# Benchtop engraver for equipment tags

**Who needs it, and why**

The plant's maintenance workshop replaces valve, cable and machine tags every week, and waits days for an outside engraver. It wants one small computer-controlled engraving machine that its own fitters can build and repair. Volume: one a year.

**What it must do**
- Mark tags of up to 65 × 40 mm, 1 to 4 mm thick, in anodised aluminium, brass and laminated plastic. Nobody should have to set a height for each tag.
- Hold the tag with 400 N, by hand and without tools. The tag's middle stays in the same place whatever its width.
- Reach 180 × 100 mm, as a fixture for longer strips will sometimes replace the clamp.
- Take 12 N upward and 5 N sideways at the tool. Under the sideways load the line may shift by 0.2 mm at most.
- Move at 30 mm/s or more.
- Keep a raised tool up when the power is cut.

**Where it stands**
- On a bench under a shelf: 520 mm wide, 500 mm deep, 280 mm high.
- One person carries it: 12 kg at most.
- The operator loads tags from the front and the sides, and needs 45 × 250 mm beside the work for blanks.
- Dry chips must stay out of the drives.
- People lean on machines: 50 N down on the moving head may do no lasting damage.

**What it must fit**
- The existing control case: two stepper drivers, 24 V at 4 A, 5 V at 1.5 A, and spare logic inputs and outputs, all through one 15-pin D-sub connector.
- The workshop's engraving tools, with shanks of 3.175 × 38 mm.

**Cost**

Parts, material and outside work under €1,500. The workshop's own hours aren't counted.

# The design

## What the tags ask of the machine

The forces are small, and the reach is long. Two cases size the structure:

- **Engraving:** 5 N sideways at the tip, with 0.2 mm allowed.
- **Leaning:** 50 N down on the far end of whatever carries the tool.

Tags from 1 to 4 mm thick put the marked face at heights 3 mm apart, and nobody may set that height. The tool has to find it.

## Keeping the clamp free on three sides

| Choice | Taken | Alternative at the brief's limits | Why it loses |
|---|---|---|---|
| Layout | Arm reaching forward from a closed housing | Portal: 180 mm of reach and an 80 mm head need uprights 260 mm apart | Uprights stand where tags are loaded; its rails lie in the chips |
| | | Moving table: a 180 × 100 fixture sweeps 360 × 200 mm | Both slides lie under the work and take the pull on the clamp |
| Tool | Sprung drag diamond | Rotating cutter | Depth must be set for each thickness; a spindle costs more |
| X drive | Toothed belt | Screw over 180 mm of travel and a 151 mm carriage | Long screw, nut and bearings cost more |
| Y guide | One profile rail | Two 6 mm rods, 23 mm apart, 150 mm span | Even built in at both ends they let the tip swing about 0.2 mm, the whole allowance |
| Lift | Cam on a small servo | Solenoid | Needs current to stay up, and drops the tool without it |

The housing is a step: a deck in front, 65 mm above its underside, and a hood behind, 87 mm higher, which holds the X axis. The arm passes over the hood on a steel web that rises through a 261 × 15 mm slot. With the arm at its right stop, about 75 mm stays free beside the jaws. The shelf leaves no room for a column above the arm, so the lift hangs below it.

## An arm that may give 0.2 mm

At the front stop the tip is 284 mm ahead of the web's middle and 107 mm below the Y screw.

- **X guide.** Two 12 mm shafts lie 72 mm apart, one above the other, with bushes 115 mm apart along them. The sideways load puts 5 × 254 / 115 = 11 N on a pair of bushes. Leaning puts 50 × 308 / 72 = 214 N on each shaft. Near a stop, the bush next to the end plate may take up to 270 N (estimate), against a rating of 410 N. As one load at mid-span, the 214 N bend a shaft to 214 × 377 / 4 / 170 = 119 MPa, which hardened steel carries.
- **Web.** It measures 32 × 12 mm. Its twist moves the tip 0.01 mm under 5 N; in aluminium it would be 0.03 mm.
- **Arm.** It is a 42 × 40 mm aluminium bar. Apart from a short pocket at the front, it is hollowed from below only where the slide, rail and stops need room, because the tip's drag twists it.

I estimate 0.1 mm in all at the front stop, still to be measured.

## Two stepper axes

| Axis | Needs | Has |
|---|---|---|
| X, 210 mm | about 13 N: 5 N of drag, the rest friction (estimate) | 0.3 N m / 5.1 mm pulley radius = 59 N at stall; 25 N rated |
| Y, 120 mm | 5 N of drag and friction | (0.27 − 0.03) N m × 2π × 0.4 / 4 mm = 151 N at stall; 65 N rated |

The X pulley moves 32 mm a turn, so an eighth of a step is 0.02 mm. The belt is set to only 14 N a run, as the motor's own bearings carry the pulley.

The Y screw has a 4 mm lead: 0.02 mm a full step, and 8.75 turns a second at 35 mm/s. A 25 N spring in its nut exceeds the drag, so the play stays closed. Two bearings at the rear locate the screw; the front one floats.

## A tip that finds its own height

The holder runs on a short vertical rail and a spring presses it down. The spring has 30 coils of 0.6 mm wire, at 0.58 N/mm. It gives about 8 N on a thin tag and under 2 N more on a 4 mm one. An upward push of 12 N drives the holder to its stop, and the tool arm takes the rest.

The cam is 4 mm off centre, so half a turn lifts 8 mm: from 3 mm below the jaws' top to 5 mm above it. At mid-stroke the spring, 14 mm compressed, gives 8.1 N; 8.1 N × 4 mm = 0.032 N m, or about 0.05 with weight and friction; the servo stalls at 0.18. Fully up, the cam stands on dead centre and needs no current. On the work it turns clear, and the spring alone sets the force.

## One spindle, two threads

An M8 spindle, left-handed in front and right-handed behind, moves both jaws equally, so the tag's middle stays put. At a friction of 0.15, 400 N asks 2 × 400 N × 3.6 mm × 0.23 = 0.66 N m. With the other friction I expect about 1 N m, or 16 N at the 61 mm lever. Ledges 0.8 mm deep leave a 1 mm tag 0.2 mm above the jaws. The clamp comes off by two M5 screws, reached through the floor.

## Made once

One machine pays for no moulds or dies. Parts are cut from sheet, plate and bar, and one drawing serves both X end plates.

| Pieces | Material | Process |
|---|---|---|
| Base, end panels, hood, strip, switch bracket, arm cover | 5052-H32 sheet | Laser, bend |
| Rear panel, deck, X motor plate | 5052-H32 | Laser; deck also drilled |
| Carriage plate, tool arm | 6061-T6 | Laser, then mill |
| X end plates, arm channel and end plate, rear block, Y motor plate, slide, stop block, holder, finger, belt clamp and cap, jaws, jaw plates | 6061-T6 | Mill |
| Deck rails, idler yoke, hood prop | 6061-T6 | Saw, drill; yoke milled |
| End wheel | 6061-T6 | Turn |
| Web | S355 | Saw, mill |
| Vise spindle | 42CrMo4 | Turn |
| Jaw nuts | Phosphor bronze | Turn, tap |
| Vise support, saddle; retainer; switch nut bars | Brass C360 | Mill; turn; saw |
| Hood studs, bearing spacer, wheel knob | Stainless 303 | Turn |
| Lift cam | Acetal | Turn, mill |
| Tip spring | Spring steel | Coil |
| Buffer rings | NBR | Laser |
| Connector board | FR4 | Etch, solder |

Sheet bends have an inside radius equal to the thickness, which 5052 takes, with reliefs where bends meet or stop short of an edge. Aluminium also keeps the mass down: the 400 × 175 × 4.76 mm deck weighs 0.9 kg, against 2.6 kg in steel.

Motors, servo, shafts, bushes, rails, screw, belt, bearings, switches and lever are bought.

## Wires through the slot

Five cables start at a board behind the D-sub plug. Those of the X motor and X switch stay still. The other three roll in a loop inside the housing and rise beside the web. The servo's runs on along the arm to a second loop.

## Assembly and service

1. Build the X axis on its end plates, tension the belt, and screw the unit to the base.
2. Add the end panels, the deck with its clamp, and the hood.
3. Bolt the finished arm to the web, lay the cables, and close the rear panel.

The rear panel opens the way to belt, X motor, switch and cables. Belt tension is set through holes in the right panel. The hood comes off only after the arm.

## Check against the brief

- **Tag size and thickness:** met; jaws 75 mm wide, 43 mm across the ledges. No height to set: met, as faces 0.2 to 3.2 mm above the jaws lie within the tip's stroke. Line quality in each material: to be tested.
- **Clamping, 400 N by hand:** met by calculation for metal tags. A 1 mm plastic tag buckles at about π² × 2,500 × 65 / 12 / 40² = 84 N (modulus in N/mm² assumed), so plastic under about 1.7 mm must be stuck to a stiff backing plate, which isn't in the model yet. Fixed middle: met, within 0.16 mm of end play.
- **Reach:** met, 210 × 120 mm.
- **12 N upward:** met, at the holder's stop; 12 × 254 / 72 = 42 N on each shaft is a fifth of the leaning load.
- **0.2 mm under 5 N:** estimated 0.1 mm at the worst place; to be tested.
- **30 mm/s:** planned at 35; to be tested.
- **Raised tool without power:** met, with the cam fully up. Even 10° off, the spring's lever is 0.7 mm, and a friction of 0.1 holds up to 1.2 mm.
- **Space:** met, 459 × 437 × 237 mm.
- **Mass:** estimated at about 9 kg; to be weighed.
- **Loading and blanks:** met; the tray is 54 × 317 mm.
- **Chips:** to be tested. A 37.5 mm strip shields the slot, but the slot stays open, as does the arm's underside. If chips get in, both need covers.
- **Leaning, 50 N:** to be tested. The strip stands at the hood's front edge, clear of the Y switch's screw heads and 112 mm ahead of the shafts, and catches the arm after 1.5 mm. A raised diamond at the front stop has then sunk 1.5 × 254 / 112 = 3.4 mm, of the 5 mm it stands above the jaws. Halfway back to the shafts, the strip would let it sink about 7 mm, onto the jaws. Even at the front edge, a raised diamond can touch a 4 mm tag, which stands 3.2 mm above the jaws. Over the tag's front edge the diamond sinks 1.5 × 214 / 112 = 2.9 mm, but the holder meets its stop after 2.3 mm, so the diamond takes load. A taller strip must cut the gap to under 1.2 mm. Leaning over such a tag, with the tip up or down, needs its own test.
- **Control case and tool shank:** met: 15 pins; 0.8 of 1.5 A at 5 V; drivers set to 1.2 and 1.1 A a phase on the 4 A supply; a 3.19 mm bore, 20 mm deep.
- **Cost:** not costed; the parts list must be priced against €1,500 before release. The belt, the drag diamond and the shared end plate serve it.

Two more weak spots stay open. The steppers have no encoders, so a lost step shows only at the next homing; the controller must home before each tag. The belt's slack run loosens above an estimated 15 N of pull: the X drive must stay below that, or get a tighter belt and an outer bearing for its pulley.

design.py (build123d, millimetres) builds the pieces and their assembly, and ends with product, the parts list, where each made piece names the folder of its shop programs. Its other words: bodies: what moves as one, the first standing still; joins: how the copies of a body hold; joints: a tree, each at 0 in the pose drawn; stops: copies that meet at the end of a range; couples: gears, screws, belts and cables; followers: pushed along until they touch; springs: their two ends; cables: drawn only; order: each copy with the way it comes from, and how far; show: about six seconds of the product at work; in_place: wound, tied or threaded where it sits; carries: the load of its use; yearly: how many are made in a year; spec: the ratings, loads, sizes and flows of such a product; aside: pushed off its place meanwhile; drives: what moves each axis; tools: tool points with their payload. Part 1 of 4:

FILE: design.py
"""Benchtop engraver: a stepped sheet housing, a belt-driven carriage, a cantilever arm with a screw-driven slide, a drag tip that a cam lifts, and a centring vise."""

import math
from functools import cache
from typing import NamedTuple

from build123d import *


LEFT, RIGHT, FRONT, BACK, DOWN, UP = (-1, 0, 0), (1, 0, 0), (0, -1, 0), (0, 1, 0), (0, 0, -1), (0, 0, 1)
SIDES = (-1, 1)

# ISO metric threads
PITCH = {1.6: 0.35, 2: 0.4, 2.5: 0.45, 3: 0.5, 4: 0.7, 5: 0.8, 6: 1, 8: 1.25, 18: 1}
FINE = (18,)
CORE = {1.6: 1.25, 2: 1.6, 2.5: 2.05, 3: 2.5, 4: 3.3, 5: 4.2, 6: 5, 8: 6.8, 18: 17}
CLEAR = {2: 2.4, 2.5: 2.9, 3: 3.4, 4: 4.5, 5: 5.5}
SINK = {4: 8.96}
CLINCH = {3: (4.2, 6.3, 1.5), 4: (5.4, 7.9, 2)}  # self-clinching nuts: shank, body, height
DOWEL_FIT = 0.02  # a dowel's holes are reamed this much under in one piece, and over in the other
DOWEL_SLOT = 0.6  # the second hole of each pair is a slot, this much longer than wide
LEAD_IN = 0.4  # the chamfer at the mouth of each reamed or bored seat

# ---------------------------------------------------------------- housing: x from the deck's middle, y from the step, z from the underside
SHEET = 1.9
FOLD = 2 * SHEET  # outside radius of a bend
RELIEF = 2
FOOT_D, FOOT_H = 20, 5
FEET = [(x, y) for x in (-165, 230) for y in (-135, 135)]
WIDTH = 400
DECK_D, DECK_Z, DECK_T = 160, 65, 4.76
UNDER_Z = DECK_Z - DECK_T
HOOD_Z, REAR_Y, FRONT_Y = 152, 162, -159
ROOF_Z = HOOD_Z - SHEET
INNER_Y = REAR_Y - SHEET
FRAME_X, FRAME_HALF = 2.5, 200.5  # the end panels' middle; the right one stands proud of hood and deck
INNER_HALF = FRAME_HALF - SHEET
LEFT_X, RIGHT_X = FRAME_X - FRAME_HALF, FRAME_X + FRAME_HALF
TRAY_X, TRAY_Z, TRAY_FROM = 259, 32, 200.5
WALL_END = TRAY_X - SHEET - 0.3
FLANGE = 20
FLOOR_FLANGE, DECK_FLANGE, TOP_FLANGE = (-155, 92), (-143, -1), (6, 160)
FLANGE_X = FRAME_HALF - 11
PANEL_SCREW_Y = (-135, -40, 75)
STUD_X, STUD_Y, STUD_D, STUD_H = 187, (22, 48), 5, 8
STUD_SHANK, STUD_NECK_D, STUD_NECK_L, STUD_SLOT_W, STUD_SLOT_DEEP = 6, 2.2, 2, 1.2, 1.2
HOOD_SCREW_Y = 152
ACCESS_D = 10  # the vise's screws come out through the floor
STEP_X, STEP_Z, STEP_SLOT = (-191.5, 0, 191.5), (80.5, 134.5), (7.5, 4)
TOP_HOLE_Y = 5.5
SLOT_X, SLOT_Y = (-108, 153), (136, 151)
PROP_W, PROP_H, PROP_Y = 18, 14, SLOT_Y[1] + 0.1
PROP_SCREWS = [(s * 5, ROOF_Z - PROP_H / 2) for s in SIDES]
STRIP_X, STRIP_L, STRIP_Y, STRIP_H = 23.5, 281, 2, 37.5  # far forward, so that it catches a leaning arm before the raised tip meets the jaws
STRIP_FOOT, STRIP_PITCH = 22, 120
RAIL_BAR = 12
RAIL_Y = (FRONT_Y + SHEET + RAIL_BAR / 2, 9)
RAIL_HOLE_Y = -2  # from the rail's middle
DECK_PITCH = 107
TONGUE_HALF, TONGUE_Y = 180, 15  # the deck's rear edge, under the hood
NOTCH_X, NOTCH_Y, NOTCH_W = 182, -132, 6.5
SPARE_HOLES = [(178, -95), (178, -117), (154, -126), (188, -139)]

# ---------------------------------------------------------------- X axis, all inside the hood
CARRIAGE_X, X_RANGE = 100, (-180, 30)
SHAFT_D, SHAFT_L, SHAFT_Y, SHAFT_Z = 12, 397, 114, (50, 122)
CHEEK_T, CHEEK_Y, CHEEK_Z = 10, 100, 142  # the end plates: thickness, front edge, top
CHEEK_X = INNER_HALF - CHEEK_T / 2
CHEEK_FOOT_Y, CHEEK_SIDE_Y, CHEEK_SIDE_Z, CHEEK_REAR_Z = (112, 146), 138, (28, 105), (45, 125)
BUSH_W, BUSH_L, BUSH_H, BUSH_AXIS, BUSH_HOLES = 42, 36, 28, 15, (26, 30.5)  # housed ball bush SC12
BUSH_X = (-80, 35)
BUSHES = [(x, z) for x in BUSH_X for z in SHAFT_Z]
PLATE_T, PLATE_X = 9.53, (BUSH_X[0] - BUSH_L / 2, BUSH_X[1] + BUSH_L / 2)
PLATE_Y = SHAFT_Y + BUSH_AXIS
PLATE_Z = (SHAFT_Z[0] - BUSH_W / 2, SHAFT_Z[1] + BUSH_W / 2)
RIB_Y, RIB_Z = PLATE_Y - 1, (SHAFT_Z[0] + BUSH_W / 2 + 0.3, SHAFT_Z[1] - BUSH_W / 2)  # what stands between the milled seats of the bushes
RAMP_L, RAMP_H, NOSE_L, NOSE_H = 7, 4, 4, 12
WEB_W, WEB_T, WEB_Z, WEB_PITCH, WEB_LET = 32, 12, (104, 180), 18, 6  # it is let into the rear block
WEB_Y = RIB_Y + PLATE_T
WEB_BACK, BUSH_SEAT_T = WEB_Y + WEB_T, WEB_Y - PLATE_Y
WEB_LOW_Z, WEB_HIGH_Z = (112, 134), (161, 173)
MOTOR_S, MOTOR_L, MOTOR_P, PILOT_D, MOTOR_SHAFT, MOTOR_FLAT = 42.3, 40, 31, 22, 24, 2  # NEMA 17
MOTOR_HOLES = [(a * MOTOR_P / 2, b * MOTOR_P / 2) for a in SIDES for b in SIDES]
LEADS = (0, -MOTOR_S / 2 - 12, 5.4 - MOTOR_L)
BELT_PITCH, BELT_W, BELT_TEETH, BELT_BACK, BELT_LAND, PULLEY_TEETH = 2, 10, 350, 0.38, 0.25, 16  # GT2
PULLEY_R = PULLEY_TEETH * BELT_PITCH / (2 * math.pi)
BELT_SPAN = (BELT_TEETH - PULLEY_TEETH) * BELT_PITCH / 2
BELT_Y, BELT_Z, MOTOR_X = 106.5, sum(SHAFT_Z) / 2, -162
IDLER_X, IDLER_W, IDLER_WASHER = MOTOR_X + BELT_SPAN, 13, 0.5
YOKE_BAR, YOKE_X, YOKE_GAP, YOKE_DEEP, YOKE_PITCH = 24, (-7, 15.5), IDLER_W + 2 * IDLER_WASHER, 15.5, 16
MOUNT_T, MOUNT_PITCH = 3.04, 34
MOUNT_Y = CHEEK_Y - MOUNT_T
CLAMP_HALF, CLAMP_Y, CLAMP_ROWS, CLAMP_PITCH, CLAMP_Z, CAP_T = 15, 94, (97.5, 124), 21, 72, 4
BELT_BED_Z = BELT_Z - PULLEY_R - BELT_BACK
CAP_Z = BELT_BED_Z + 0.55  # the cap squeezes the belt as it seats
BED_W, CLAMP_SCREW_X, CLAMP_SCREW_Z = BELT_W + 1, 4.5, 76
GROOVE_W, GROOVE_L, GROOVE_DEEP = 1.2, BELT_W + 4, 0.8
GROOVES = range(-CLAMP_HALF, CLAMP_HALF + 1, BELT_PITCH)
BUFFER_D, BUFFER_T = 26, 8
X_STOPS = (CARRIAGE_X + X_RANGE[0] + PLATE_X[0], CARRIAGE_X + X_RANGE[1] + PLATE_X[1])
SWITCH_T, SWITCH_PITCH, SWITCH_HINGE, SWITCH_PLUNGER = 5.8, 6.5, (-5.4, 5.3), -1.5  # 13 mm microswitch with roller
SWITCH_PRESSED = 11.75  # midway between 12.03, where it trips, and 11.47, where it is crushed
X_SWITCH = (X_STOPS[0] + 12, PLATE_Y + 1, PLATE_Z[0] - SWITCH_PRESSED)
SWITCH_SLOT, SWITCH_WINDOW = (4.4, 2), (16, 10)  # each switch is set in slots; the X switch through a window in the rear wall
BRACKET_W, BRACKET_H, BRACKET_FOOT = 22, 22, 22
NUT_BAR_L, NUT_BAR_H, NUT_BAR_T = 12, 6, 2.5
CABLE_D, CLIP_D, CLIP_T, CLIP_REACH, CLIP_WASHER = 3, 7, 1.2, 8, 0.8  # nylon P-clips, for one cable or for a bundle of three
CLIP_AXIS, CLIP_SCREW = CLIP_D / 2 + CLIP_T, CLIP_D / 2 + CLIP_REACH
FLOOR_CLIP, LOOP_CLIP, SLOT_CLIP = (25, 148), (-4, 97), (-21, SHAFT_Z[1])
BOARD_X, BOARD_Z, BOARD_W, BOARD_H, BOARD_T, STANDOFF_L = -153, 90, 60, 50, 1.6, 8
BOARD_SCREWS = [(s * 26, y) for s in SIDES for y in (-7, 21)]
DSUB_Y, DSUB_CUT, DSUB_POSTS, DSUB_EAR = 7, (28, 9.8), 33.3, 3.2  # D-sub, shell size A
POST_D, POST_PITCH, POST_L, POST_H = 2.8, 0.635, 6, 4  # its jack posts, 4-40 UNC
MOTOR_SOCKETS, SWITCH_SOCKETS, LIFT_SOCKET, SOCKET_PITCH = (-21.5, 1.5), (-10, 24), 14, 2.5  # JST XH: X axis, Y axis

# ---------------------------------------------------------------- arm: x and z from the Y screw's axis, y from the step
SCREW_X, SCREW_Z = 93, 208
WEB_X = CARRIAGE_X - SCREW_X
ARM_X, ARM_Z, ARM_FRONT = (-18, 24), (-17, 23), -194
END_T, END_Z, ARM_CHAMFER = 6, -15, 1
ARM_Y = (ARM_FRONT + END_T, WEB_BACK - WEB_LET)
ROOM_X, ROOM_Z, ROOM_R, ROOM_END = (-13, 16), 8, 6.5, 92
ARM_CLIP_Y, ARM_CLIP_Z = (84, 0, -81), 4  # the lift's cable runs along the right side
COVER_T, COVER_LEG, COVER_PLAY = 1.21, 14, 0.3
COVER_X = (ARM_X[0] - COVER_PLAY - COVER_T, ARM_X[1] + COVER_T)
COVER_SCREWS, COVER_SCREW_Z = (-135, -10, 110), 14.5
END_SCREWS, END_PINS, END_SPARE = [(20.5, 12), (20.5, -7)], [(-8.5, -11), (16.5, -11)], [(15, 14), (15, 5.5)]
WHEEL_D, WHEEL_T, WHEEL_HUB, WHEEL_HOLE, WHEEL_HOLE_R, WHEEL_HOLE_ANGLES = 21, 6.5, 0.5, 4.5, 6.5, (55, 125, 325)
WHEEL_SET_Z, WHEEL_KEY_D = 3, 3.2  # its set screw, and the way to it through the end plate
KNOB_D, KNOB_H, KNOB_R, KNOB_SHANK = 10, 3.5, 8, 3
TOOL_X, TOOL_Y, TIP_Z, Y_RANGE = 38, -115, 101 - SCREW_Z, (-25, 95)
TOOL_ARM_T = 12.7
SLIDE_Y = TOOL_Y + TOOL_ARM_T / 2
GUIDE_L, GUIDE_W, GUIDE_H, GUIDE_Z, GUIDE_PITCH, GUIDE_SEAT = 170, 9, 10, 17, 20, 3  # profile rail MGN9
RUNNER_L, RUNNER_HOLES, RUNNER_Y = 39.9, (15, 16), 24  # its carriage MGN9H
GUIDE_Y = SLIDE_Y + RUNNER_Y + sum(Y_RANGE) / 2
GUIDE_HOLES = [k * GUIDE_PITCH for k in range(-4, 5)]
RUNNER_WAY = ((-11, 11), GUIDE_L + 17, GUIDE_Z - 1)  # sides, length and roof
GUIDE_BED = ((-GUIDE_W / 2, GUIDE_W), GUIDE_L + 15, GUIDE_Z)  # the rail is pushed against its left wall
SLIDE_X, SLIDE_Z, SLIDE_L = (-12, 15), (-15, GUIDE_Z - GUIDE_H), 50
TOOL_ARM_SCREWS = [(x, z) for x in (-8, 11) for z in (-11, 3)]
LEAD_D, LEAD, NUT_D, NUT_L, NUT_FLANGE, NUT_PITCH = 8, 4, 10.2, 10, 3.5, 18  # Tr8 x 4
NUT_SPRING_D, NUT_SPRING_L, NUT_SPLIT = 12.3, 16, 11  # a spring presses the nut's halves apart with 25 N
END_D, TAIL_D, TAIL_FLAT = 5, 4, 1.6  # the screw's journals lie within its core
BUMPER_D, BUMPER_H, BUMPER_Z, BUFFER_H, BUFFER_X, BUFFER_STUD = 10, 5, -11, 8, 10.5, 10  # stuck on in front, on a stud behind
ROOMS = [(-174, -157), (TOOL_Y + Y_RANGE[0] - TOOL_ARM_T / 2 - BUMPER_H, ROOM_END)]
Y_STOP = SLIDE_Y + SLIDE_L + Y_RANGE[1]
STOP_X, STOP_Y, STOP_Z, STOP_SCREWS = (ROOM_X[0] + 0.3, ROOM_X[1]), (Y_STOP + BUFFER_H, 76), (ARM_Z[0], -7), (63, 72)
SHELF_X, SHELF_L, SHELF_Z = 0, 16, -15
Y_SWITCH = (-6, Y_STOP - 1.5, SHELF_Z)
CHASE_X, CHASE_W, CHASE_DEEP = -9.3, CABLE_D - 0.1, 7  # the groove that grips the switch's cable
CAM_X, CAM_L, CAM_R, CAM_Z, CAM_RAMP = Y_SWITCH[0] + SWITCH_PRESSED, 13, 3.5, -6, (2.5, 5)  # the slide's notch, which passes over the switch
BLOCK_X, BLOCK_Z = (-21, 27), (-53, 24)
BLOCK_L, BLOCK_FOOT, BLOCK_STEP = 49, 19, -30
BLOCK_SCREWS, BLOCK_DOWELS = [(x, z) for x in (-13, 19) for z in (-12, 17)], [(-13, 2.5), (19, 2.5)]
BLOCK_CLIP = (26, -12.5)
BEARING_W, REAR_BEARING, FRONT_BEARING, LAND_D = 5, 16, 11, 12  # 625 and 685
SHIM_BORE, SHIM_T = 10, 0.1  # between the outer rings of the rear pair, so that the lock nut draws out their play
BEARINGS_L = 2 * BEARING_W + SHIM_T
RETAINER_D, RETAINER_L, RETAINER_NOSE, RETAINER_BORE, RETAINER_SLOT = 18, 9, 3, 13, (2.4, 2)  # M18 x 1
SPACER_D, SPACER_L = 8, 4
COUPLING_Y, COUPLING_D, COUPLING_L, COUPLING_SCREWS = 21, 16, 20, (3.5, 16.5)
ADAPTER_T, SPIGOT_L, ADAPTER_SCREWS = 6, 3, [(-14, -25.5), (20, -25.5)]

# ---------------------------------------------------------------- tool lift: under the arm, in its x and z; drawn at half stroke
TIP_D, TIP_L, TIP_OUT, TIP_ANGLE, TIP_SET_Z = 3.175, 38, 18, 120, -75
HOLDER_X, HOLDER_W, HOLDER_Z, HOLDER_NOSE_D = (SLIDE_X[1] + GUIDE_H, 42.5), 21, (-80, -44), 8
LIFT_GUIDE_L, LIFT_RUNNER_L, LIFT_RUNNER_HOLES, LIFT_Z = 44, 28.9, (15, 10), sum(HOLDER_Z) / 2  # profile rail MGN9C
LIFT_GUIDE_HOLES = [s * GUIDE_PITCH / 2 for s in SIDES]
ECCENTRIC, ECCENTRIC_D, ECCENTRIC_T, ECCENTRIC_SOCKET = 4, 16, 4.5, 2.6  # the lift cam: 8 mm in half a turn
TIP_STROKE = ECCENTRIC + 0.5  # each way to the holder's stops, which the cam never reaches
LUG_X, LUG_Z, TOE_X, TOE_Z = 39, (HOLDER_Z[1] + TIP_STROKE, -31.5), 30, (-89, HOLDER_Z[0] - TIP_STROKE)
NIP_X, NIP_W, NIP_DEEP = 36, 3.2, CABLE_D - 0.2  # the groove in which the adjuster's washer holds the servo's cable
SERVO_X, SERVO_Z, SERVO_RECESS = -1, -47.5, (13.2, 37, 8)
SERVO_L, SERVO_W, SERVO_OFFSET, SERVO_UP, SERVO_DOWN = 22.8, 12.2, 5.3, 6.8, 15.9  # micro servo, from its ears' underside
EARS_L, EAR_T, EAR_PITCH, SERVO_COLLAR, SPLINE_D, SPLINE_L, SPLINE_TEETH = 32.3, 2.5, 27.8, 4, 4.8, 3, 21
FINGER_T, FINGER_H, FINGER_END, FINGER_KNEE, FINGER_FOOT, FINGER_SCREWS = 4.5, 6, -5, 14, 8, (-62, -51)
SPRING_WIRE, SPRING_D, SPRING_COILS, SPRING_FREE, SPRING_FITTED = 0.6, 4.8, 30, 42, 28  # 8 N on a tag, 6 to 11 N over the stroke
SPRING_X, SPRING_TOP, ADJUSTER_L, ADJUSTER_ROOM, ADJUSTER_WASHER = 30, LUG_Z[0] - 2, 20, 7, 1.6

# ---------------------------------------------------------------- vise: from its centre on the deck
VISE_X, VISE_Y, VISE_GAP, VISE_OPEN = -10, -80, 12, 40
JAW_W, JAW_L, JAW_H, JAW_LIFT, JAW_PLATE_L, JAW_PLATE_T, JAW_SCREWS = 75, 20, 30, 0.2, 43, 5, 48
JAW_Y = VISE_GAP / 2 + JAW_PLATE_L
LEDGE_W, LEDGE_DEEP = 1.5, 0.8  # a tag lies on the ledges of the jaw plates
JAW_RANGE = (-VISE_GAP / 2, (VISE_OPEN - VISE_GAP) / 2)
ROD_D, ROD_L, ROD_PITCH, SPINDLE_Z = 8, 150, 52, 10
SPINDLE_D, SPINDLE_FRONT, SPINDLE_REAR = 8, 81, JAW_Y + JAW_RANGE[1]
STUB_D, STUB_L, CROSS_PIN, CROSS_PIN_L, STOP_WASHER_T = 6, 10, 2.5, 10, 1.6
RING_D, RING_END, NECK_D, THREAD_FROM = 12, 16, 6.2, 20  # the spindle's collars and thread reliefs
SUPPORT_W, SUPPORT_L, SUPPORT_H, SUPPORT_SLOT, SUPPORT_SCREWS = 68, 12, 20, 8.1, 30
SADDLE_H = 7.8
END_PLAY = 0.16  # of the collars on support and saddle
RING_FROM = (SUPPORT_L + END_PLAY) / 2
BARREL_D, BARREL_Z = 14, (-8, JAW_H - SPINDLE_Z - 0.05)  # from the spindle's axis
LEVER_L, LEVER_HUB, LEVER_SEAT, LEVER_TOP, LEVER_TIP, LEVER_DROOP = 61, 16, 5, 26, 35, 5


# ================================================================ features
class Bore(NamedTuple):
    """A hole: its mouth, its way in, and the depth of its full diameter. size: its thread or reamed diameter, over length.
    across: the way in which a slot is longer."""

    at: tuple
    along: tuple
    d: float
    depth: float
    kind: str = "plain"
    size: float = 0
    length: float = 0
    blind: bool = False
    across: tuple = None


def plain(d, depth, along, places, blind=False):
    return [Bore(at, along, d, depth, blind=blind) for at in places]


def tapped(m, length, along, places, blind=False):
    return [Bore(at, along, CORE[m], length + blind * 3 * PITCH[m], "tap", m, length, blind) for at in places]


def reamed(d, length, along, places, blind=False):
    return [Bore(at, along, round(d - 0.2, 1), length + 0.5 * blind, "ream", d, length, blind) for at in places]


def locating(d, length, along, places, blind=False):
    """For a pair of dowels: a round hole, and a slot that points at it."""
    hole, other = reamed(d + DOWEL_FIT, length, along, places, blind)
    return [hole, other._replace(kind="slot", across=tuple((Vector(other.at) - Vector(hole.at)).normalized()))]


def bored(d, depth, along, at):
    return [Bore(at, along, d, depth, "seat")]


def sunk(m, depth, along, places):
    return [Bore(at, along, CLEAR[m], depth, "sink", SINK[m], (SINK[m] - CLEAR[m]) / 2) for at in places]


def counterbored(m, depth, d, deep, along, places):
    return [Bore(at, along, CLEAR[m], depth, "counterbore", d, deep) for at in places]


def mirrored(holes):
    """The same holes on the other side of x = 0."""
    return [h._replace(at=(-h.at[0], *h.at[1:]), along=(-h.along[0], *h.along[1:])) for h in holes]


def dowel_slot(hole):
    for width, depth, taper in ((hole.size, hole.length, 0), (hole.size + 2 * LEAD_IN, LEAD_IN, 45)):
        with BuildSketch(Plane(hole.at, x_dir=hole.across, z_dir=hole.along)) as sketch:
            SlotCenterToCenter(DOWEL_SLOT, width)
        extrude(sketch.sketch, amount=depth, taper=taper, mode=Mode.SUBTRACT)


def drill(*groups):
    """Cuts the holes in the part that is being built."""
    low = (Align.CENTER, Align.CENTER, Align.MIN)
    for hole in (hole for group in groups for hole in group):
        if hole.kind == "slot":
            dowel_slot(hole)
        with Locations(Plane(hole.at, z_dir=hole.along)):
            if hole.kind == "sink":
                Cone(hole.size / 2, hole.d / 2, hole.length, align=low, mode=Mode.SUBTRACT)
            elif hole.kind in ("tap", "ream", "counterbore"):
                Cylinder(hole.size / 2, hole.length, align=low, mode=Mode.SUBTRACT)
            Cylinder(hole.d / 2, hole.depth, align=low, mode=Mode.SUBTRACT)
            if hole.kind in ("ream", "seat"):
                r = max(hole.d, hole.size) / 2
                Cone(r + LEAD_IN, r - LEAD_IN, 2 * LEAD_IN, align=low, mode=Mode.SUBTRACT)
            if hole.blind:
                with Locations((0, 0, hole.depth)):
                    Cone(hole.d / 2, 0, 0.3 * hole.d, align=low, mode=Mode.SUBTRACT)


def box(a, b, r=0):
    """The corners of a rectangle over two spans, rounded by r."""
    return [(a[0], b[0], r), (a[1], b[0], r), (a[1], b[1], r), (a[0], b[1], r)]


def span(middle, size):
    return middle - size / 2, middle + size / 2


def outline(plane, corners):
    """A sketch through corners (a, b) or (a, b, radius)."""
    with BuildSketch(plane) as sketch:
        Polygon(*[c[:2] for c in corners], align=None)
        for a, b, *r in corners:
            if any(r):
                fillet(sketch.vertices().sort_by_distance((a, b, 0))[0], r[0])
    return sketch.sketch


def prism(axis, corners, start, end, mode=Mode.ADD):
    """Extrudes corners along an axis: (y, z) along x, (x, z) along y, (x, y) along z."""
    plane, way = {"x": (Plane.YZ.offset(start), RIGHT), "y": (Plane.XZ.offset(-start), BACK), "z": (Plane.XY.offset(start), UP)}[axis]
    extrude(outline(plane, corners), amount=end - start, dir=way, mode=mode)


def turned(profile):
    """Revolves (radius, z) corners about z."""
    revolve(outline(Plane.XZ, profile), Axis.Z)


def bend_section(middle, out, up, leg, t):
    with BuildSketch(Plane(middle, x_dir=out, z_dir=Vector(out).cross(Vector(up)))) as section:
        with Locations((0, 2 * t)):
            Circle(2 * t)
            Circle(t, mode=Mode.SUBTRACT)
        Rectangle(2 * t, 2 * t, align=Align.MIN, mode=Mode.INTERSECT)
        if leg:
            with Locations((t, 2 * t)):
                Rectangle(t, leg - 2 * t, align=Align.MIN)
    return section.sketch


def flange(middle, out, up, length, leg=0, t=SHEET):
    """A square bend of inside radius t, with its leg. It starts at middle, on the sheet's outer face."""
    extrude(bend_section(middle, out, up, leg, t), amount=length / 2, both=True)


def slot(plane, middle, length, width, depth, turn=0):
    with BuildSketch(plane) as sketch:
        with Locations(middle):
            SlotOverall(length, width, rotation=turn)
    extrude(sketch.sketch, amount=depth, mode=Mode.SUBTRACT)


def rod(d, start, end, at=(0, 0), mode=Mode.ADD):
    with Locations((*at, (start + end) / 2)):
        Cylinder(d / 2, abs(end - start), mode=mode)


def hexagon(flats, start, end, at=(0, 0), mode=Mode.ADD):
    with BuildSketch(Plane.XY.offset(start)) as sketch:
        with Locations(at):
            RegularPolygon(flats / 2, 6, major_radius=False)
    extrude(sketch.sketch, amount=end - start, mode=mode)


def shaft_profile(d, start, end, edge):
    return [(0, start), (d / 2 - edge, start), (d / 2, start + edge), (d / 2, end - edge), (d / 2 - edge, end), (0, end)]


# ================================================================ housing
BASE_CHEEK_HOLES = plain(CLEAR[5], SHEET, UP, [(FRAME_X + s * CHEEK_X, y, 0) for s in SIDES for y in CHEEK_FOOT_Y])
BASE_PANEL_HOLES = plain(CLEAR[4], SHEET, UP, [(FRAME_X + s * FLANGE_X, y, 0) for s in SIDES for y in PANEL_SCREW_Y])
BASE_ACCESS_HOLES = plain(ACCESS_D, SHEET, UP, [(VISE_X + s * SUPPORT_SCREWS / 2, VISE_Y, 0) for s in SIDES])
BRACKET_SCREWS = [(X_SWITCH[0] + s * 5, X_SWITCH[1] - 14) for s in SIDES]
BASE_BRACKET_HOLES = plain(CLEAR[3], SHEET, UP, [(*at, 0) for at in BRACKET_SCREWS])
BASE_CLIP_HOLE = plain(CLINCH[4][0], SHEET, UP, [(FLOOR_CLIP[0], FLOOR_CLIP[1] - CLIP_SCREW, 0)])
BASE_HOLES = BASE_CHEEK_HOLES + BASE_PANEL_HOLES + BASE_ACCESS_HOLES + BASE_BRACKET_HOLES + BASE_CLIP_HOLE
FLOOR_X, FLOOR_Y = (LEFT_X, TRAY_X - FOLD), (FRONT_Y + FOLD, REAR_Y - FOLD)
FRONT_WALL = [(LEFT_X, FOLD), (WALL_END, FOLD), (WALL_END, TRAY_Z), (TRAY_FROM, TRAY_Z), (TRAY_FROM, UNDER_Z), (LEFT_X, UNDER_Z)]
BASE_WINDOW = box(span(X_SWITCH[0], SWITCH_WINDOW[0]), span(X_SWITCH[2], SWITCH_WINDOW[1]), 2)


def make_base():
    """Floor, front wall, and the low walls of the side tray."""
    (x0, x1), (y0, y1) = FLOOR_X, FLOOR_Y
    with BuildPart() as base:
        prism("z", box(FLOOR_X, FLOOR_Y), 0, SHEET)
        for y in FLOOR_Y:
            prism("z", box(span(x1, 2 * RELIEF), span(y, 2 * RELIEF)), 0, SHEET, Mode.SUBTRACT)
        for y, out in ((y0, FRONT), (y1, BACK)):
            flange(((x0 + x1 - RELIEF) / 2, y, 0), out, UP, x1 - RELIEF - x0)
        flange((x1, (y0 + y1) / 2, 0), RIGHT, UP, y1 - y0 - 2 * RELIEF)
        prism("y", FRONT_WALL, FRONT_Y, FRONT_Y + SHEET)
        prism("y", box((LEFT_X, WALL_END), (FOLD, TRAY_Z)), INNER_Y, REAR_Y)
        prism("x", box((FRONT_Y, REAR_Y), (FOLD, TRAY_Z)), TRAY_X - SHEET, TRAY_X)
        prism("y", BASE_WINDOW, INNER_Y, REAR_Y, Mode.SUBTRACT)
        drill(BASE_HOLES)
    return base.part


PANEL_CHEEK_HOLES = plain(CLEAR[4], SHEET, LEFT, [(FRAME_HALF, CHEEK_SIDE_Y, z) for z in CHEEK_SIDE_Z])
PANEL_RAIL_HOLES = plain(CLEAR[4], SHEET, LEFT, [(FRAME_HALF, y, UNDER_Z - RAIL_BAR / 2) for y in RAIL_Y])
PANEL_NUT_HOLES = plain(CLINCH[4][0], SHEET, DOWN, [(FLANGE_X, y, 2 * SHEET) for y in PANEL_SCREW_Y])
PANEL_NOTCH_HOLE = plain(5, SHEET, DOWN, [(STUD_X, NOTCH_Y, UNDER_Z)])
PANEL_HOOD_HOLES = plain(CLINCH[3][0], SHEET, UP, [(*at, ROOF_Z - SHEET) for at in [*[(STUD_X, y) for y in STUD_Y], (FLANGE_X, HOOD_SCREW_Y)]])
PANEL_KEY_HOLES = plain(5, SHEET, LEFT, [(FRAME_HALF, BELT_Y, BELT_Z + k * YOKE_PITCH / 2) for k in (-1, 0, 1)])  # for the key that tensions the belt
PANEL_HOLES = PANEL_CHEEK_HOLES + PANEL_RAIL_HOLES + PANEL_NUT_HOLES + PANEL_NOTCH_HOLE + PANEL_HOOD_HOLES + PANEL_KEY_HOLES
PANEL_BENDS = [(FLOOR_FLANGE, SHEET + FOLD, -1), (DECK_FLANGE, UNDER_Z - FOLD, 1), (TOP_FLANGE, ROOF_Z - FOLD, 1)]  # span, start, way


def panel_outline(flat=0):
    """An end panel as (y, z), up to where its bends start; flat adds the unfolded flanges."""
    ((a0, a1), low, _), ((b0, b1), deck, _), ((c0, c1), top, _) = PANEL_BENDS
    front, step, past = FRONT_Y + RELIEF, RELIEF, RELIEF / 2
    return [(front, low + past), (a0, low + past), (a0, low - flat), (a1, low - flat), (a1, low + past), (a1 + RELIEF, low + past),
            (a1 + RELIEF, SHEET), (c1 - 3, SHEET), (c1, SHEET + 3), (c1, top + flat), (c0, top + flat), (c0, top - past), (step, top - past),
            (step, deck - past), (b1, deck - past), (b1, deck + flat), (b0, deck + flat), (b0, deck - past), (b0 - RELIEF, deck - past),
            (b0 - RELIEF, UNDER_Z), (front, UNDER_Z)]


@cache
def make_right_panel():
    with BuildPart() as panel:
        prism("x", panel_outline(), INNER_HALF, FRAME_HALF)
        for (y0, y1), z, way in PANEL_BENDS:
            flange((FRAME_HALF, (y0 + y1) / 2, z), (0, 0, way), LEFT, y1 - y0, FLANGE)
        drill(PANEL_HOLES)
    return panel.part


def make_left_panel():
    with BuildPart() as panel:
        mirror(make_right_panel(), about=Plane.YZ)
    return panel.part


STRIP_SCREWS = [(STRIP_X + k * STRIP_PITCH, STRIP_Y + 13) for k in (-1, 0, 1)]
HOOD_STUD_HOLES = plain(CLEAR[3], SHEET, DOWN, [(FRAME_X + s * STUD_X, y, HOOD_Z) for s in SIDES for y in STUD_Y])
HOOD_SPARE_HOLES = plain(3, SHEET, DOWN, [(x, TOP_HOLE_Y, HOOD_Z) for x in STEP_X])
HOOD_SCREW_HOLES = plain(CLEAR[3], SHEET, DOWN, [(FRAME_X + s * FLANGE_X, HOOD_SCREW_Y, HOOD_Z) for s in SIDES])
HOOD_NUT_HOLES = plain(CLINCH[3][0], SHEET, UP, [(*at, ROOF_Z) for at in STRIP_SCREWS])


def make_hood():
    with BuildPart() as hood:
        prism("z", box(span(0, WIDTH), (FOLD, REAR_Y)), ROOF_Z, HOOD_Z)
        flange((0, FOLD, HOOD_Z), FRONT, DOWN, WIDTH, HOOD_Z - DECK_Z)
        prism("z", box(SLOT_X, SLOT_Y, 1), ROOF_Z, HOOD_Z, Mode.SUBTRACT)
        for x in STEP_X:
            for z in STEP_Z:
                slot(Plane.XZ, (x, z), *STEP_SLOT, -SHEET)
        drill(HOOD_STUD_HOLES, HOOD_SPARE_HOLES, HOOD_SCREW_HOLES, HOOD_NUT_HOLES)
    return hood.part


STUD_TIP, STUD_TOP = shaft_profile(3, -STUD_SHANK, 0, 0.4)[:3], [(STUD_D / 2, 0)] + shaft_profile(STUD_D, 0, STUD_H, 0.4)[3:]


def make_hood_stud():
    """A slotted post on an M3 shank; its shoulder holds the hood down."""
    with BuildPart() as stud:
        turned(STUD_TIP + [(3 / 2, -STUD_NECK_L), (STUD_NECK_D / 2, -STUD_NECK_L), (STUD_NECK_D / 2, 0)] + STUD_TOP)
        prism("y", box(span(0, STUD_SLOT_W), (STUD_H - STUD_SLOT_DEEP, STUD_H)), -STUD_D, STUD_D, Mode.SUBTRACT)
    return stud.part


REAR_SCREW_HOLES = plain(CLEAR[4], SHEET, FRONT, [(FRAME_X + s * CHEEK_X, REAR_Y, z) for s in SIDES for z in CHEEK_REAR_Z])
REAR_STANDOFF_HOLES = plain(CLINCH[3][0], SHEET, FRONT, [(BOARD_X + x, REAR_Y, BOARD_Z + y) for x, y in BOARD_SCREWS])
DSUB_CORNER = [((DSUB_POSTS + DSUB_EAR) / 2, DSUB_EAR / 2, 1), (DSUB_CUT[0] / 2, DSUB_EAR / 2, 0), (DSUB_CUT[0] / 2, DSUB_CUT[1] / 2, 2)]
DSUB_HALF = DSUB_CORNER + [(-x, z, r) for x, z, r in DSUB_CORNER[::-1]]
REAR_CUT_OUT = [(BOARD_X + s * x, BOARD_Z + DSUB_Y + s * z, r) for s in SIDES for x, z, r in DSUB_HALF]
REAR_PROP_HOLES = plain(CLEAR[3], SHEET, FRONT, [(x, REAR_Y, z) for x, z in PROP_SCREWS])
REAR_OUTLINE = box((LEFT_X, RIGHT_X), (TRAY_Z + 0.5, ROOF_Z))


def make_rear_panel():
    """With it off, the belt, the X motor, the X switch and the cables can be changed."""
    with BuildPart() as panel:
        prism("y", REAR_OUTLINE, INNER_Y, REAR_Y)
        prism("y", REAR_CUT_OUT, INNER_Y, REAR_Y, Mode.SUBTRACT)
        drill(REAR_SCREW_HOLES, REAR_STANDOFF_HOLES, REAR_PROP_HOLES)
    return panel.part


PROP_HOLES = tapped(3, 5, FRONT, [(x, INNER_Y, z) for x, z in PROP_SCREWS], blind=True)


def make_hood_prop():
    """Stands on the rear panel, under the hood's narrow edge behind the slot."""
    with BuildPart() as prop:
        prism("x", box((PROP_Y, INNER_Y), (ROOF_Z - PROP_H, ROOF_Z)), *span(0, PROP_W))
        drill(PROP_HOLES)
    return prop.part


STRIP_HOLES = plain(CLEAR[3], SHEET, DOWN, [(*at, HOOD_Z + SHEET) for at in STRIP_SCREWS])


def make_strip():
    """Keeps chips from the slot. The arm clears it by 1.5, and comes to rest on it only when a hand leans on the arm."""
    with BuildPart() as strip:
        prism("z", box(span(STRIP_X, STRIP_L), (STRIP_Y + FOLD, STRIP_Y + STRIP_FOOT)), HOOD_Z, HOOD_Z + SHEET)
        flange((STRIP_X, STRIP_Y + FOLD, HOOD_Z), FRONT, UP, STRIP_L, STRIP_H)
        drill(STRIP_HOLES)
    return strip.part


DECK_SCREW_X = [k * DECK_PITCH for k in (-1.5, -0.5, 0.5, 1.5)]
DECK_SCREW_HOLES = tapped(4, DECK_T, DOWN, [(FRAME_X + x, y + RAIL_HOLE_Y, DECK_Z) for y in RAIL_Y for x in DECK_SCREW_X])
DECK_SPARE_HOLES = plain(4, DECK_T, DOWN, [(*at, DECK_Z) for at in SPARE_HOLES])
DECK_VISE_HOLES = plain(CLEAR[5], DECK_T, UP, [(VISE_X + s * SUPPORT_SCREWS / 2, VISE_Y, UNDER_Z) for s in SIDES])
DECK_OUTLINE = [(-WIDTH / 2, -DECK_D, 1), (WIDTH / 2, -DECK_D, 1),
                (WIDTH / 2, NOTCH_Y - NOTCH_W / 2), (NOTCH_X, NOTCH_Y - NOTCH_W / 2, 1), (NOTCH_X, NOTCH_Y + NOTCH_W / 2, 1), (WIDTH / 2, NOTCH_Y + NOTCH_W / 2),
                (WIDTH / 2, SHEET), (TONGUE_HALF, SHEET, 2), (TONGUE_HALF, TONGUE_Y, 2), (-TONGUE_HALF, TONGUE_Y, 2), (-TONGUE_HALF, SHEET, 2), (-WIDTH / 2, SHEET)]


def make_deck():
    with BuildPart() as deck:
        prism("z", DECK_OUTLINE, UNDER_Z, DECK_Z)
        drill(DECK_SCREW_HOLES, DECK_SPARE_HOLES, DECK_VISE_HOLES)
    return deck.part


RAIL_DECK_HOLES = plain(CLEAR[4], RAIL_BAR, UP, [(x, RAIL_HOLE_Y, -RAIL_BAR / 2) for x in DECK_SCREW_X])
RAIL_HOLES = RAIL_DECK_HOLES + [hole for s in SIDES for hole in tapped(4, 12, (-s, 0, 0), [(s * INNER_HALF, 0, 0)], blind=True)]


def make_deck_rail():
    with BuildPart() as rail:
        Box(2 * INNER_HALF, RAIL_BAR, RAIL_BAR)
        drill(RAIL_HOLES)
    return rail.part


# ================================================================ X axis
CHEEK_OUTLINE = [(CHEEK_Y, SHEET), (INNER_Y - 3, SHEET), (INNER_Y, SHEET + 3), (INNER_Y, CHEEK_Z), (CHEEK_Y, CHEEK_Z)]
CHEEK_SHAFT_HOLES = reamed(SHAFT_D, CHEEK_T, LEFT, [(CHEEK_T / 2, SHAFT_Y, z) for z in SHAFT_Z])
CHEEK_SIDE_HOLES = tapped(4, CHEEK_T, LEFT, [(CHEEK_T / 2, CHEEK_SIDE_Y, z) for z in CHEEK_SIDE_Z])
CHEEK_DRAW_HOLES = counterbored(4, CHEEK_T, 8, 4.5, LEFT, [(CHEEK_T / 2, BELT_Y, BELT_Z + s * YOKE_PITCH / 2) for s in SIDES])
CHEEK_LOCK_HOLE = tapped(4, CHEEK_T, LEFT, [(CHEEK_T / 2, BELT_Y, BELT_Z)])
CHEEK_SET_HOLES = tapped(5, SHAFT_Y - CHEEK_Y - 4, BACK, [(0, CHEEK_Y, z) for z in SHAFT_Z])
CHEEK_EDGE_HOLES = (tapped(5, 13, UP, [(0, y, SHEET) for y in CHEEK_FOOT_Y], blind=True)
                    + tapped(4, 11, BACK, [(0, CHEEK_Y, BELT_Z + s * MOUNT_PITCH / 2) for s in SIDES], blind=True)
                    + tapped(4, 11, FRONT, [(0, INNER_Y, z) for z in CHEEK_REAR_Z], blind=True))


def make_x_end_plate():
    """One piece serves both ends: on the left it carries the motor's plate, on the right the idler's yoke."""
    with BuildPart() as plate:
        prism("x", CHEEK_OUTLINE, *span(0, CHEEK_T))
        drill(CHEEK_SHAFT_HOLES, CHEEK_SIDE_HOLES, CHEEK_DRAW_HOLES, CHEEK_LOCK_HOLE, CHEEK_SET_HOLES, CHEEK_EDGE_HOLES)
    return plate.part


NOSE_X = PLATE_X[0] - NOSE_L
CARRIAGE_OUTLINE = [(NOSE_X + RAMP_L, PLATE_Z[0], 4), (PLATE_X[1], PLATE_Z[0], 2), (PLATE_X[1], PLATE_Z[1], 2), (PLATE_X[0], PLATE_Z[1], 2),
                    (PLATE_X[0], PLATE_Z[0] + NOSE_H, 1.5), (NOSE_X, PLATE_Z[0] + NOSE_H, 2), (NOSE_X, PLATE_Z[0] + RAMP_H, 2)]
CARRIAGE_BUSH_HOLES = plain(CLEAR[5], BUSH_SEAT_T, FRONT, [(x + a * BUSH_HOLES[0] / 2, WEB_Y, z + b * BUSH_HOLES[1] / 2) for x, z in BUSHES for a in SIDES for b in SIDES])
CARRIAGE_CLAMP_HOLES = plain(CLEAR[4], PLATE_T, FRONT, [(s * CLAMP_SCREW_X, WEB_Y, CLAMP_SCREW_Z) for s in SIDES])
CARRIAGE_WEB_HOLES = plain(CLEAR[5], BUSH_SEAT_T, BACK, [(s * WEB_PITCH / 2, PLATE_Y, z) for s in SIDES for z in WEB_LOW_Z])
CARRIAGE_DOWEL_HOLES = reamed(4 - DOWEL_FIT, BUSH_SEAT_T, FRONT, [(0, WEB_Y, z) for z in WEB_LOW_Z])
CARRIAGE_CLIP_HOLES = tapped(4, PLATE_T, FRONT, [(LOOP_CLIP[0], WEB_Y, LOOP_CLIP[1] - CLIP_SCREW), (SLOT_CLIP[0] - CLIP_SCREW, WEB_Y, SLOT_CLIP[1])])


def make_carriage_plate():
    """The upper bushes are lined up on the rib; the lower ones find their place on their shaft. The ramp on the nose rides over the home switch."""
    with BuildPart() as plate:
        prism("y", CARRIAGE_OUTLINE, RIB_Y, WEB_Y)
        for seat in zip(PLATE_Z, RIB_Z):
            prism("y", box((NOSE_X, PLATE_X[1]), sorted(seat)), RIB_Y, PLATE_Y, Mode.SUBTRACT)
        drill(CARRIAGE_BUSH_HOLES, CARRIAGE_CLAMP_HOLES, CARRIAGE_WEB_HOLES, CARRIAGE_DOWEL_HOLES, CARRIAGE_CLIP_HOLES)
    return plate.part


WEB_SCREW_HOLES = tapped(5, WEB_T, BACK, [(s * WEB_PITCH / 2, WEB_Y, z) for s in SIDES for z in WEB_LOW_Z + WEB_HIGH_Z])
WEB_LOW_DOWEL_HOLES = locating(4, 7, BACK, [(0, WEB_Y, z) for z in WEB_LOW_Z], blind=True)
WEB_HIGH_DOWEL_HOLES = locating(4, 7, FRONT, [(0, WEB_BACK, z) for z in WEB_HIGH_Z], blind=True)


def make_web():
    with BuildPart() as web:
        prism("z", box(span(0, WEB_W), (WEB_Y, WEB_BACK)), *WEB_Z)
        drill(WEB_SCREW_HOLES, WEB_LOW_DOWEL_HOLES, WEB_HIGH_DOWEL_HOLES)
    return web.part


MOUNT_HOLES = plain(CLEAR[4], MOUNT_T, BACK, [(FRAME_X - CHEEK_X, MOUNT_Y, BELT_Z + s * MOUNT_PITCH / 2) for s in SIDES])
X_MOTOR_OUTLINE = box((FRAME_X - INNER_HALF + 0.5, MOTOR_X + 23), span(BELT_Z, 46), 2)
X_MOTOR_HOLES = plain(CLEAR[3], MOUNT_T, FRONT, [(MOTOR_X + x, CHEEK_Y, BELT_Z + z) for x, z in MOTOR_HOLES])
X_PILOT_HOLE = plain(PILOT_D + 0.3, MOUNT_T, FRONT, [(MOTOR_X, CHEEK_Y, BELT_Z)])


def make_x_motor_plate():
    with BuildPart() as plate:
        prism("y", X_MOTOR_OUTLINE, MOUNT_Y, CHEEK_Y)
        drill(MOUNT_HOLES, X_MOTOR_HOLES, X_PILOT_HOLE)
    return plate.part


YOKE_ROOT, YOKE_CHEEK = YOKE_X[0] + YOKE_DEEP, (YOKE_BAR - YOKE_GAP) / 2
YOKE_BOLT_HOLE = plain(3.1, YOKE_CHEEK, BACK, [(0, -YOKE_BAR / 2, 0)])
YOKE_BOLT_THREAD = tapped(3, YOKE_CHEEK, FRONT, [(0, YOKE_BAR / 2, 0)])
YOKE_DRAW_HOLES = tapped(4, YOKE_X[1] - YOKE_ROOT, RIGHT, [(YOKE_ROOT, 0, s * YOKE_PITCH / 2) for s in SIDES])


def make_idler_yoke():
    """Holds the idler's bolt at both ends. Two screws draw it toward the end plate until each run of the belt carries 14 N (the upper one, plucked, sounds 50 Hz);
    a third between them locks it."""
    with BuildPart() as yoke:
        prism("x", box(span(0, YOKE_BAR), span(0, YOKE_BAR)), *YOKE_X)
        prism("x", box(span(0, YOKE_GAP), span(0, YOKE_BAR)), YOKE_X[0], YOKE_ROOT, Mode.SUBTRACT)
        drill(YOKE_BOLT_HOLE, YOKE_BOLT_THREAD, YOKE_DRAW_HOLES)
    return yoke.part


CLAMP_SCREWS = [(s * CLAMP_PITCH / 2, y) for s in SIDES for y in CLAMP_ROWS]
CLAMP_OUTLINE = box(span(0, 2 * CLAMP_HALF), (CLAMP_Y, RIB_Y))
CLAMP_TOP_HOLES = tapped(3, CAP_Z - CLAMP_Z, DOWN, [(*at, CAP_Z) for at in CLAMP_SCREWS])
CLAMP_REAR_HOLES = tapped(4, 10, FRONT, [(s * CLAMP_SCREW_X, RIB_Y, CLAMP_SCREW_Z) for s in SIDES], blind=True)
CAP_OUTLINE = box(span(0, 2 * CLAMP_HALF), (CLAMP_Y, RIB_Y - 0.5), 2)
CAP_HOLES = plain(CLEAR[3], CAP_T, DOWN, [(*at, CAP_Z + CAP_T) for at in CLAMP_SCREWS])


def make_belt_clamp():
    with BuildPart() as clamp:
        prism("z", CLAMP_OUTLINE, CLAMP_Z, CAP_Z)
        prism("x", box(span(BELT_Y, BED_W), (BELT_BED_Z, CAP_Z)), -CLAMP_HALF, CLAMP_HALF, Mode.SUBTRACT)
        drill(CLAMP_TOP_HOLES, CLAMP_REAR_HOLES)
    return clamp.part


def make_belt_cap():
    """Its grooves take the GT2 belt's teeth."""
    with BuildPart() as cap:
        prism("z", CAP_OUTLINE, CAP_Z, CAP_Z + CAP_T)
        for x in GROOVES:
            slot(Plane.XY.offset(CAP_Z), (x, BELT_Y), GROOVE_L, GROOVE_W, GROOVE_DEEP, 90)
        drill(CAP_HOLES)
    return cap.part


BUFFER_HOLE = plain(SHAFT_D - 0.8, BUFFER_T, UP, [(0, 0, 0)])  # it grips the shaft


def make_buffer_ring():
    with BuildPart() as ring:
        rod(BUFFER_D, 0, BUFFER_T)
        drill(BUFFER_HOLE)
    return ring.part


BRACKET_NUT_HOLES = plain(CLINCH[3][0], SHEET, DOWN, [(*at, 2 * SHEET) for at in BRACKET_SCREWS])
BRACKET_SLOTS = [(X_SWITCH[0] + s * SWITCH_PITCH / 2, *X_SWITCH[1:]) for s in SIDES]


def make_switch_bracket():
    """The switch is set in the slots, 1.2 up or down, until the carriage presses it 0.3 past its click."""
    x, y, _ = X_SWITCH
    with BuildPart() as bracket:
        prism("z", box(span(x, BRACKET_W), (y - BRACKET_FOOT, y - FOLD)), SHEET, 2 * SHEET)
        flange((x, y - FOLD, SHEET), BACK, UP, BRACKET_W, BRACKET_H - SHEET)
        drill(BRACKET_NUT_HOLES)
        for across, _, high in BRACKET_SLOTS:
            slot(Plane.XZ.offset(-y), (across, high), *SWITCH_SLOT, SHEET, 90)
    return bracket.part


NUT_BAR_HOLES = tapped(1.6, NUT_BAR_T, FRONT, [(s * SWITCH_PITCH / 2, 0, 0) for s in SIDES])


def make_switch_nut_bar():
    with BuildPart() as bar:
        prism("x", box((-NUT_BAR_T, 0), span(0, NUT_BAR_H)), *span(0, NUT_BAR_L))
        drill(NUT_BAR_HOLES)
    return bar.part


BOARD_HOLES = plain(3.2, BOARD_T, DOWN, [(*at, BOARD_T) for at in BOARD_SCREWS])


def make_connector_board():
    with BuildPart() as board:
        prism("z", box(span(0, BOARD_W), span(0, BOARD_H)), 0, BOARD_T)
        drill(BOARD_HOLES, plain(3.2, BOARD_T, UP, [(s * DSUB_POSTS / 2, DSUB_Y, 0) for s in SIDES]))
    return board.part


# ================================================================ arm
def arm_section(bottom):
    (x0, x1), top, edge = ARM_X, ARM_Z[1], ARM_CHAMFER
    return [(x0, bottom), (x1, bottom), (x1, top - edge), (x1 - edge, top), (x0 + edge, top), (x0, top - edge)]


CHANNEL_GUIDE_HOLES = tapped(3, ARM_Z[1] - GUIDE_Z, DOWN, [(0, GUIDE_Y + y, ARM_Z[1]) for y in GUIDE_HOLES])
CHANNEL_STOP_HOLES = plain(CLEAR[3], ARM_X[1] - ROOM_X[1], LEFT, [(ARM_X[1], y, BUMPER_Z) for y in STOP_SCREWS])
CHANNEL_COVER_HOLES = tapped(3, 8, LEFT, [(ARM_X[1], y, COVER_SCREW_Z) for y in COVER_SCREWS], blind=True)
CHANNEL_CLIP_HOLES = tapped(4, ARM_X[1] - ROOM_X[1], LEFT, [(ARM_X[1], y, ARM_CLIP_Z - CABLE_D / 2 - CLIP_REACH) for y in ARM_CLIP_Y])

CHANNEL_PIN_HOLES = reamed(3 - DOWEL_FIT, 7, BACK, [(x, ARM_Y[0], z) for x, z in END_PINS], blind=True)
CHANNEL_DOWEL_HOLES = reamed(4 - DOWEL_FIT, 7, FRONT, [(x, ARM_Y[1], z) for x, z in BLOCK_DOWELS], blind=True)
CHANNEL_END_HOLES = (CHANNEL_PIN_HOLES + CHANNEL_DOWEL_HOLES
                     + reamed(FRONT_BEARING, ROOMS[1][0] - ARM_Y[0] + 1.5, BACK, [(0, ARM_Y[0], 0)])
                     + tapped(2.5, 8, BACK, [(x, ARM_Y[0], z) for x, z in END_SCREWS], blind=True)
                     + plain(LAND_D, ARM_Y[1] - ROOM_END, FRONT, [(0, ARM_Y[1], 0)])
                     + tapped(4, 12, FRONT, [(x, ARM_Y[1], z) for x, z in BLOCK_SCREWS], blind=True))


def make_arm_channel():
    """Apart from a short room at the front, hollowed only for slide, carriage, rail and stop block, as the tip's drag twists it."""
    with BuildPart() as channel:
        prism("y", arm_section(ARM_Z[0]), *ARM_Y)
        for room in ROOMS:
            prism("z", box(ROOM_X, room, ROOM_R), ARM_Z[0], ROOM_Z, Mode.SUBTRACT)
        for sides, length, roof in (RUNNER_WAY, GUIDE_BED):
            prism("z", box(sides, span(GUIDE_Y, length), ROOM_R), ROOM_Z, roof, Mode.SUBTRACT)
        drill(CHANNEL_GUIDE_HOLES, CHANNEL_STOP_HOLES, CHANNEL_COVER_HOLES, CHANNEL_CLIP_HOLES, CHANNEL_END_HOLES)
    return channel.part


COVER_Y = (ARM_FRONT, ARM_Y[1] - 0.3)
COVER_TOP = ARM_Z[1] + COVER_T
COVER_FLAT = (COVER_X[0] + 2 * COVER_T, COVER_X[1] - 2 * COVER_T)
COVER_HOLES = plain(CLEAR[3], COVER_T, LEFT, [(COVER_X[1], y, COVER_SCREW_Z) for y in COVER_SCREWS])


def make_arm_cover():
    with BuildPart() as cover:
        prism("z", box(COVER_FLAT, COVER_Y), ARM_Z[1], COVER_TOP)
        for x, out in zip(COVER_FLAT, (LEFT, RIGHT)):
            flange((x, sum(COVER_Y) / 2, COVER_TOP), out, DOWN, COVER_Y[1] - COVER_Y[0], COVER_LEG, COVER_T)
        drill(COVER_HOLES)
    return cover.part


END_WINDOW = WHEEL_D + 1
END_SCREW_HOLES = plain(CLEAR[2.5], END_T, BACK, [(x, ARM_FRONT, z) for x, z in END_SCREWS])
END_PIN_HOLES = locating(3, END_T, FRONT, [(x, ARM_Y[0], z) for x, z in END_PINS])
END_SPARE_HOLES = plain(CLEAR[2.5], END_T, BACK, [(x, ARM_FRONT, z) for x, z in END_SPARE])
END_KEY_HOLE = plain(WHEEL_KEY_D, 5, UP, [(0, ARM_Y[0] - WHEEL_HUB - WHEEL_SET_Z, END_Z)])


def make_arm_end_plate():
    with BuildPart() as plate:
        prism("y", arm_section(END_Z), ARM_FRONT, ARM_Y[0])
        drill(END_SCREW_HOLES, END_PIN_HOLES, END_SPARE_HOLES, END_KEY_HOLE, plain(END_WINDOW, END_T, BACK, [(0, ARM_FRONT, 0)]))
    return plate.part


# The rear block's y counts from its front face.
BLOCK_OUTLINE = box(BLOCK_X, BLOCK_Z, 2)
BLOCK_SCREW_HOLES = counterbored(4, BLOCK_L, 8, BLOCK_L - 20, FRONT, [(x, BLOCK_L, z) for x, z in BLOCK_SCREWS])
BLOCK_POCKET = box(span(WEB_X, WEB_W + 1), (BLOCK_Z[0] - 6, WEB_Z[1] - SCREW_Z + 4), 4)  # for the web, open below
BLOCK_WEB_HOLES = plain(CLEAR[5], BLOCK_FOOT - WEB_LET, FRONT, [(WEB_X + s * WEB_PITCH / 2, BLOCK_FOOT, z - SCREW_Z) for s in SIDES for z in WEB_HIGH_Z])
BLOCK_DOWEL_HOLES = (locating(4, 7, BACK, [(x, 0, z) for x, z in BLOCK_DOWELS], blind=True)
                     + reamed(4 - DOWEL_FIT, 7, BACK, [(WEB_X, WEB_LET, z - SCREW_Z) for z in WEB_HIGH_Z], blind=True))
BLOCK_ADAPTER_HOLES = tapped(4, 12, FRONT, [(x, BLOCK_L, z) for x, z in ADAPTER_SCREWS], blind=True)
BLOCK_KEY_HOLES = plain(5, BLOCK_Z[1] - 9, DOWN, [(0, COUPLING_Y + y, BLOCK_Z[1]) for y in COUPLING_SCREWS])  # for the key to the coupling's screws
BLOCK_CLIP_HOLE = tapped(4, 7, RIGHT, [(BLOCK_X[0], BLOCK_CLIP[0], BLOCK_CLIP[1] - CABLE_D / 2 - CLIP_REACH)], blind=True)
BLOCK_BEARING_SEAT = plain(REAR_BEARING, BLOCK_L, FRONT, [(0, BLOCK_L, 0)])
BLOCK_COUPLING_ROOM = bored(PILOT_D, BLOCK_L - COUPLING_Y, FRONT, (0, BLOCK_L, 0))
CORE_L = COUPLING_Y - BEARINGS_L + 0.3  # the point of the thread's drill leads the bearings into their seat
BLOCK_THREAD = [Bore((0, COUPLING_Y, 0), FRONT, CORE[RETAINER_D], CORE_L, "tap", RETAINER_D, CORE_L - 1.7, True)]


def make_rear_block():
    """Carries the arm on the web, and houses the coupling and the screw's fixed bearings, which the retainer clamps against the channel's end."""
    with BuildPart() as block:
        prism("y", BLOCK_OUTLINE, 0, BLOCK_L)
        prism("x", box((BLOCK_FOOT, BLOCK_L), (BLOCK_Z[0], BLOCK_STEP)), *BLOCK_X, Mode.SUBTRACT)
        prism("y", BLOCK_POCKET, 0, WEB_LET, Mode.SUBTRACT)
        drill(BLOCK_BEARING_SEAT, BLOCK_COUPLING_ROOM, BLOCK_THREAD)
        drill(BLOCK_SCREW_HOLES, BLOCK_WEB_HOLES, BLOCK_DOWEL_HOLES, BLOCK_ADAPTER_HOLES, BLOCK_KEY_HOLES, BLOCK_CLIP_HOLE)
    return block.part


RETAINER_NOSE_R = REAR_BEARING / 2 - 0.1
RETAINER_PROFILE = [(0, 0), (RETAINER_NOSE_R, 0), (RETAINER_NOSE_R, RETAINER_NOSE)] + shaft_profile(RETAINER_D, RETAINER_NOSE, RETAINER_L, 0.6)[1:]


def make_bearing_retainer():
    """A slotted ring nut; its nose bears on the outer ring alone."""
    with BuildPart() as retainer:
        turned(RETAINER_PROFILE)
        rod(RETAINER_BORE, 0, RETAINER_L, mode=Mode.SUBTRACT)
        prism("y", box(span(0, RETAINER_SLOT[0]), (RETAINER_L - RETAINER_SLOT[1], RETAINER_L)), *span(0, RETAINER_D), Mode.SUBTRACT)
    return retainer.part


# The Y motor plate's y counts from the rear block's rear face.
ADAPTER_OUTLINE = box(BLOCK_X, (BLOCK_STEP, BLOCK_Z[1]), 2)
SPIGOT_D = PILOT_D - 0.05
ADAPTER_PILOT_SEAT = bored(PILOT_D + 0.1, 2.5, FRONT, (0, ADAPTER_T, 0))  # NEMA 17 pilot
ADAPTER_SHAFT_WAY = plain(LAND_D, ADAPTER_T + SPIGOT_L, BACK, [(0, -SPIGOT_L, 0)])
ADAPTER_MOTOR_HOLES = counterbored(3, ADAPTER_T, 6, 3.5, BACK, [(x, 0, z) for x, z in MOTOR_HOLES])
ADAPTER_SCREW_HOLES = plain(CLEAR[4], ADAPTER_T, FRONT, [(x, ADAPTER_T, z) for x, z in ADAPTER_SCREWS])
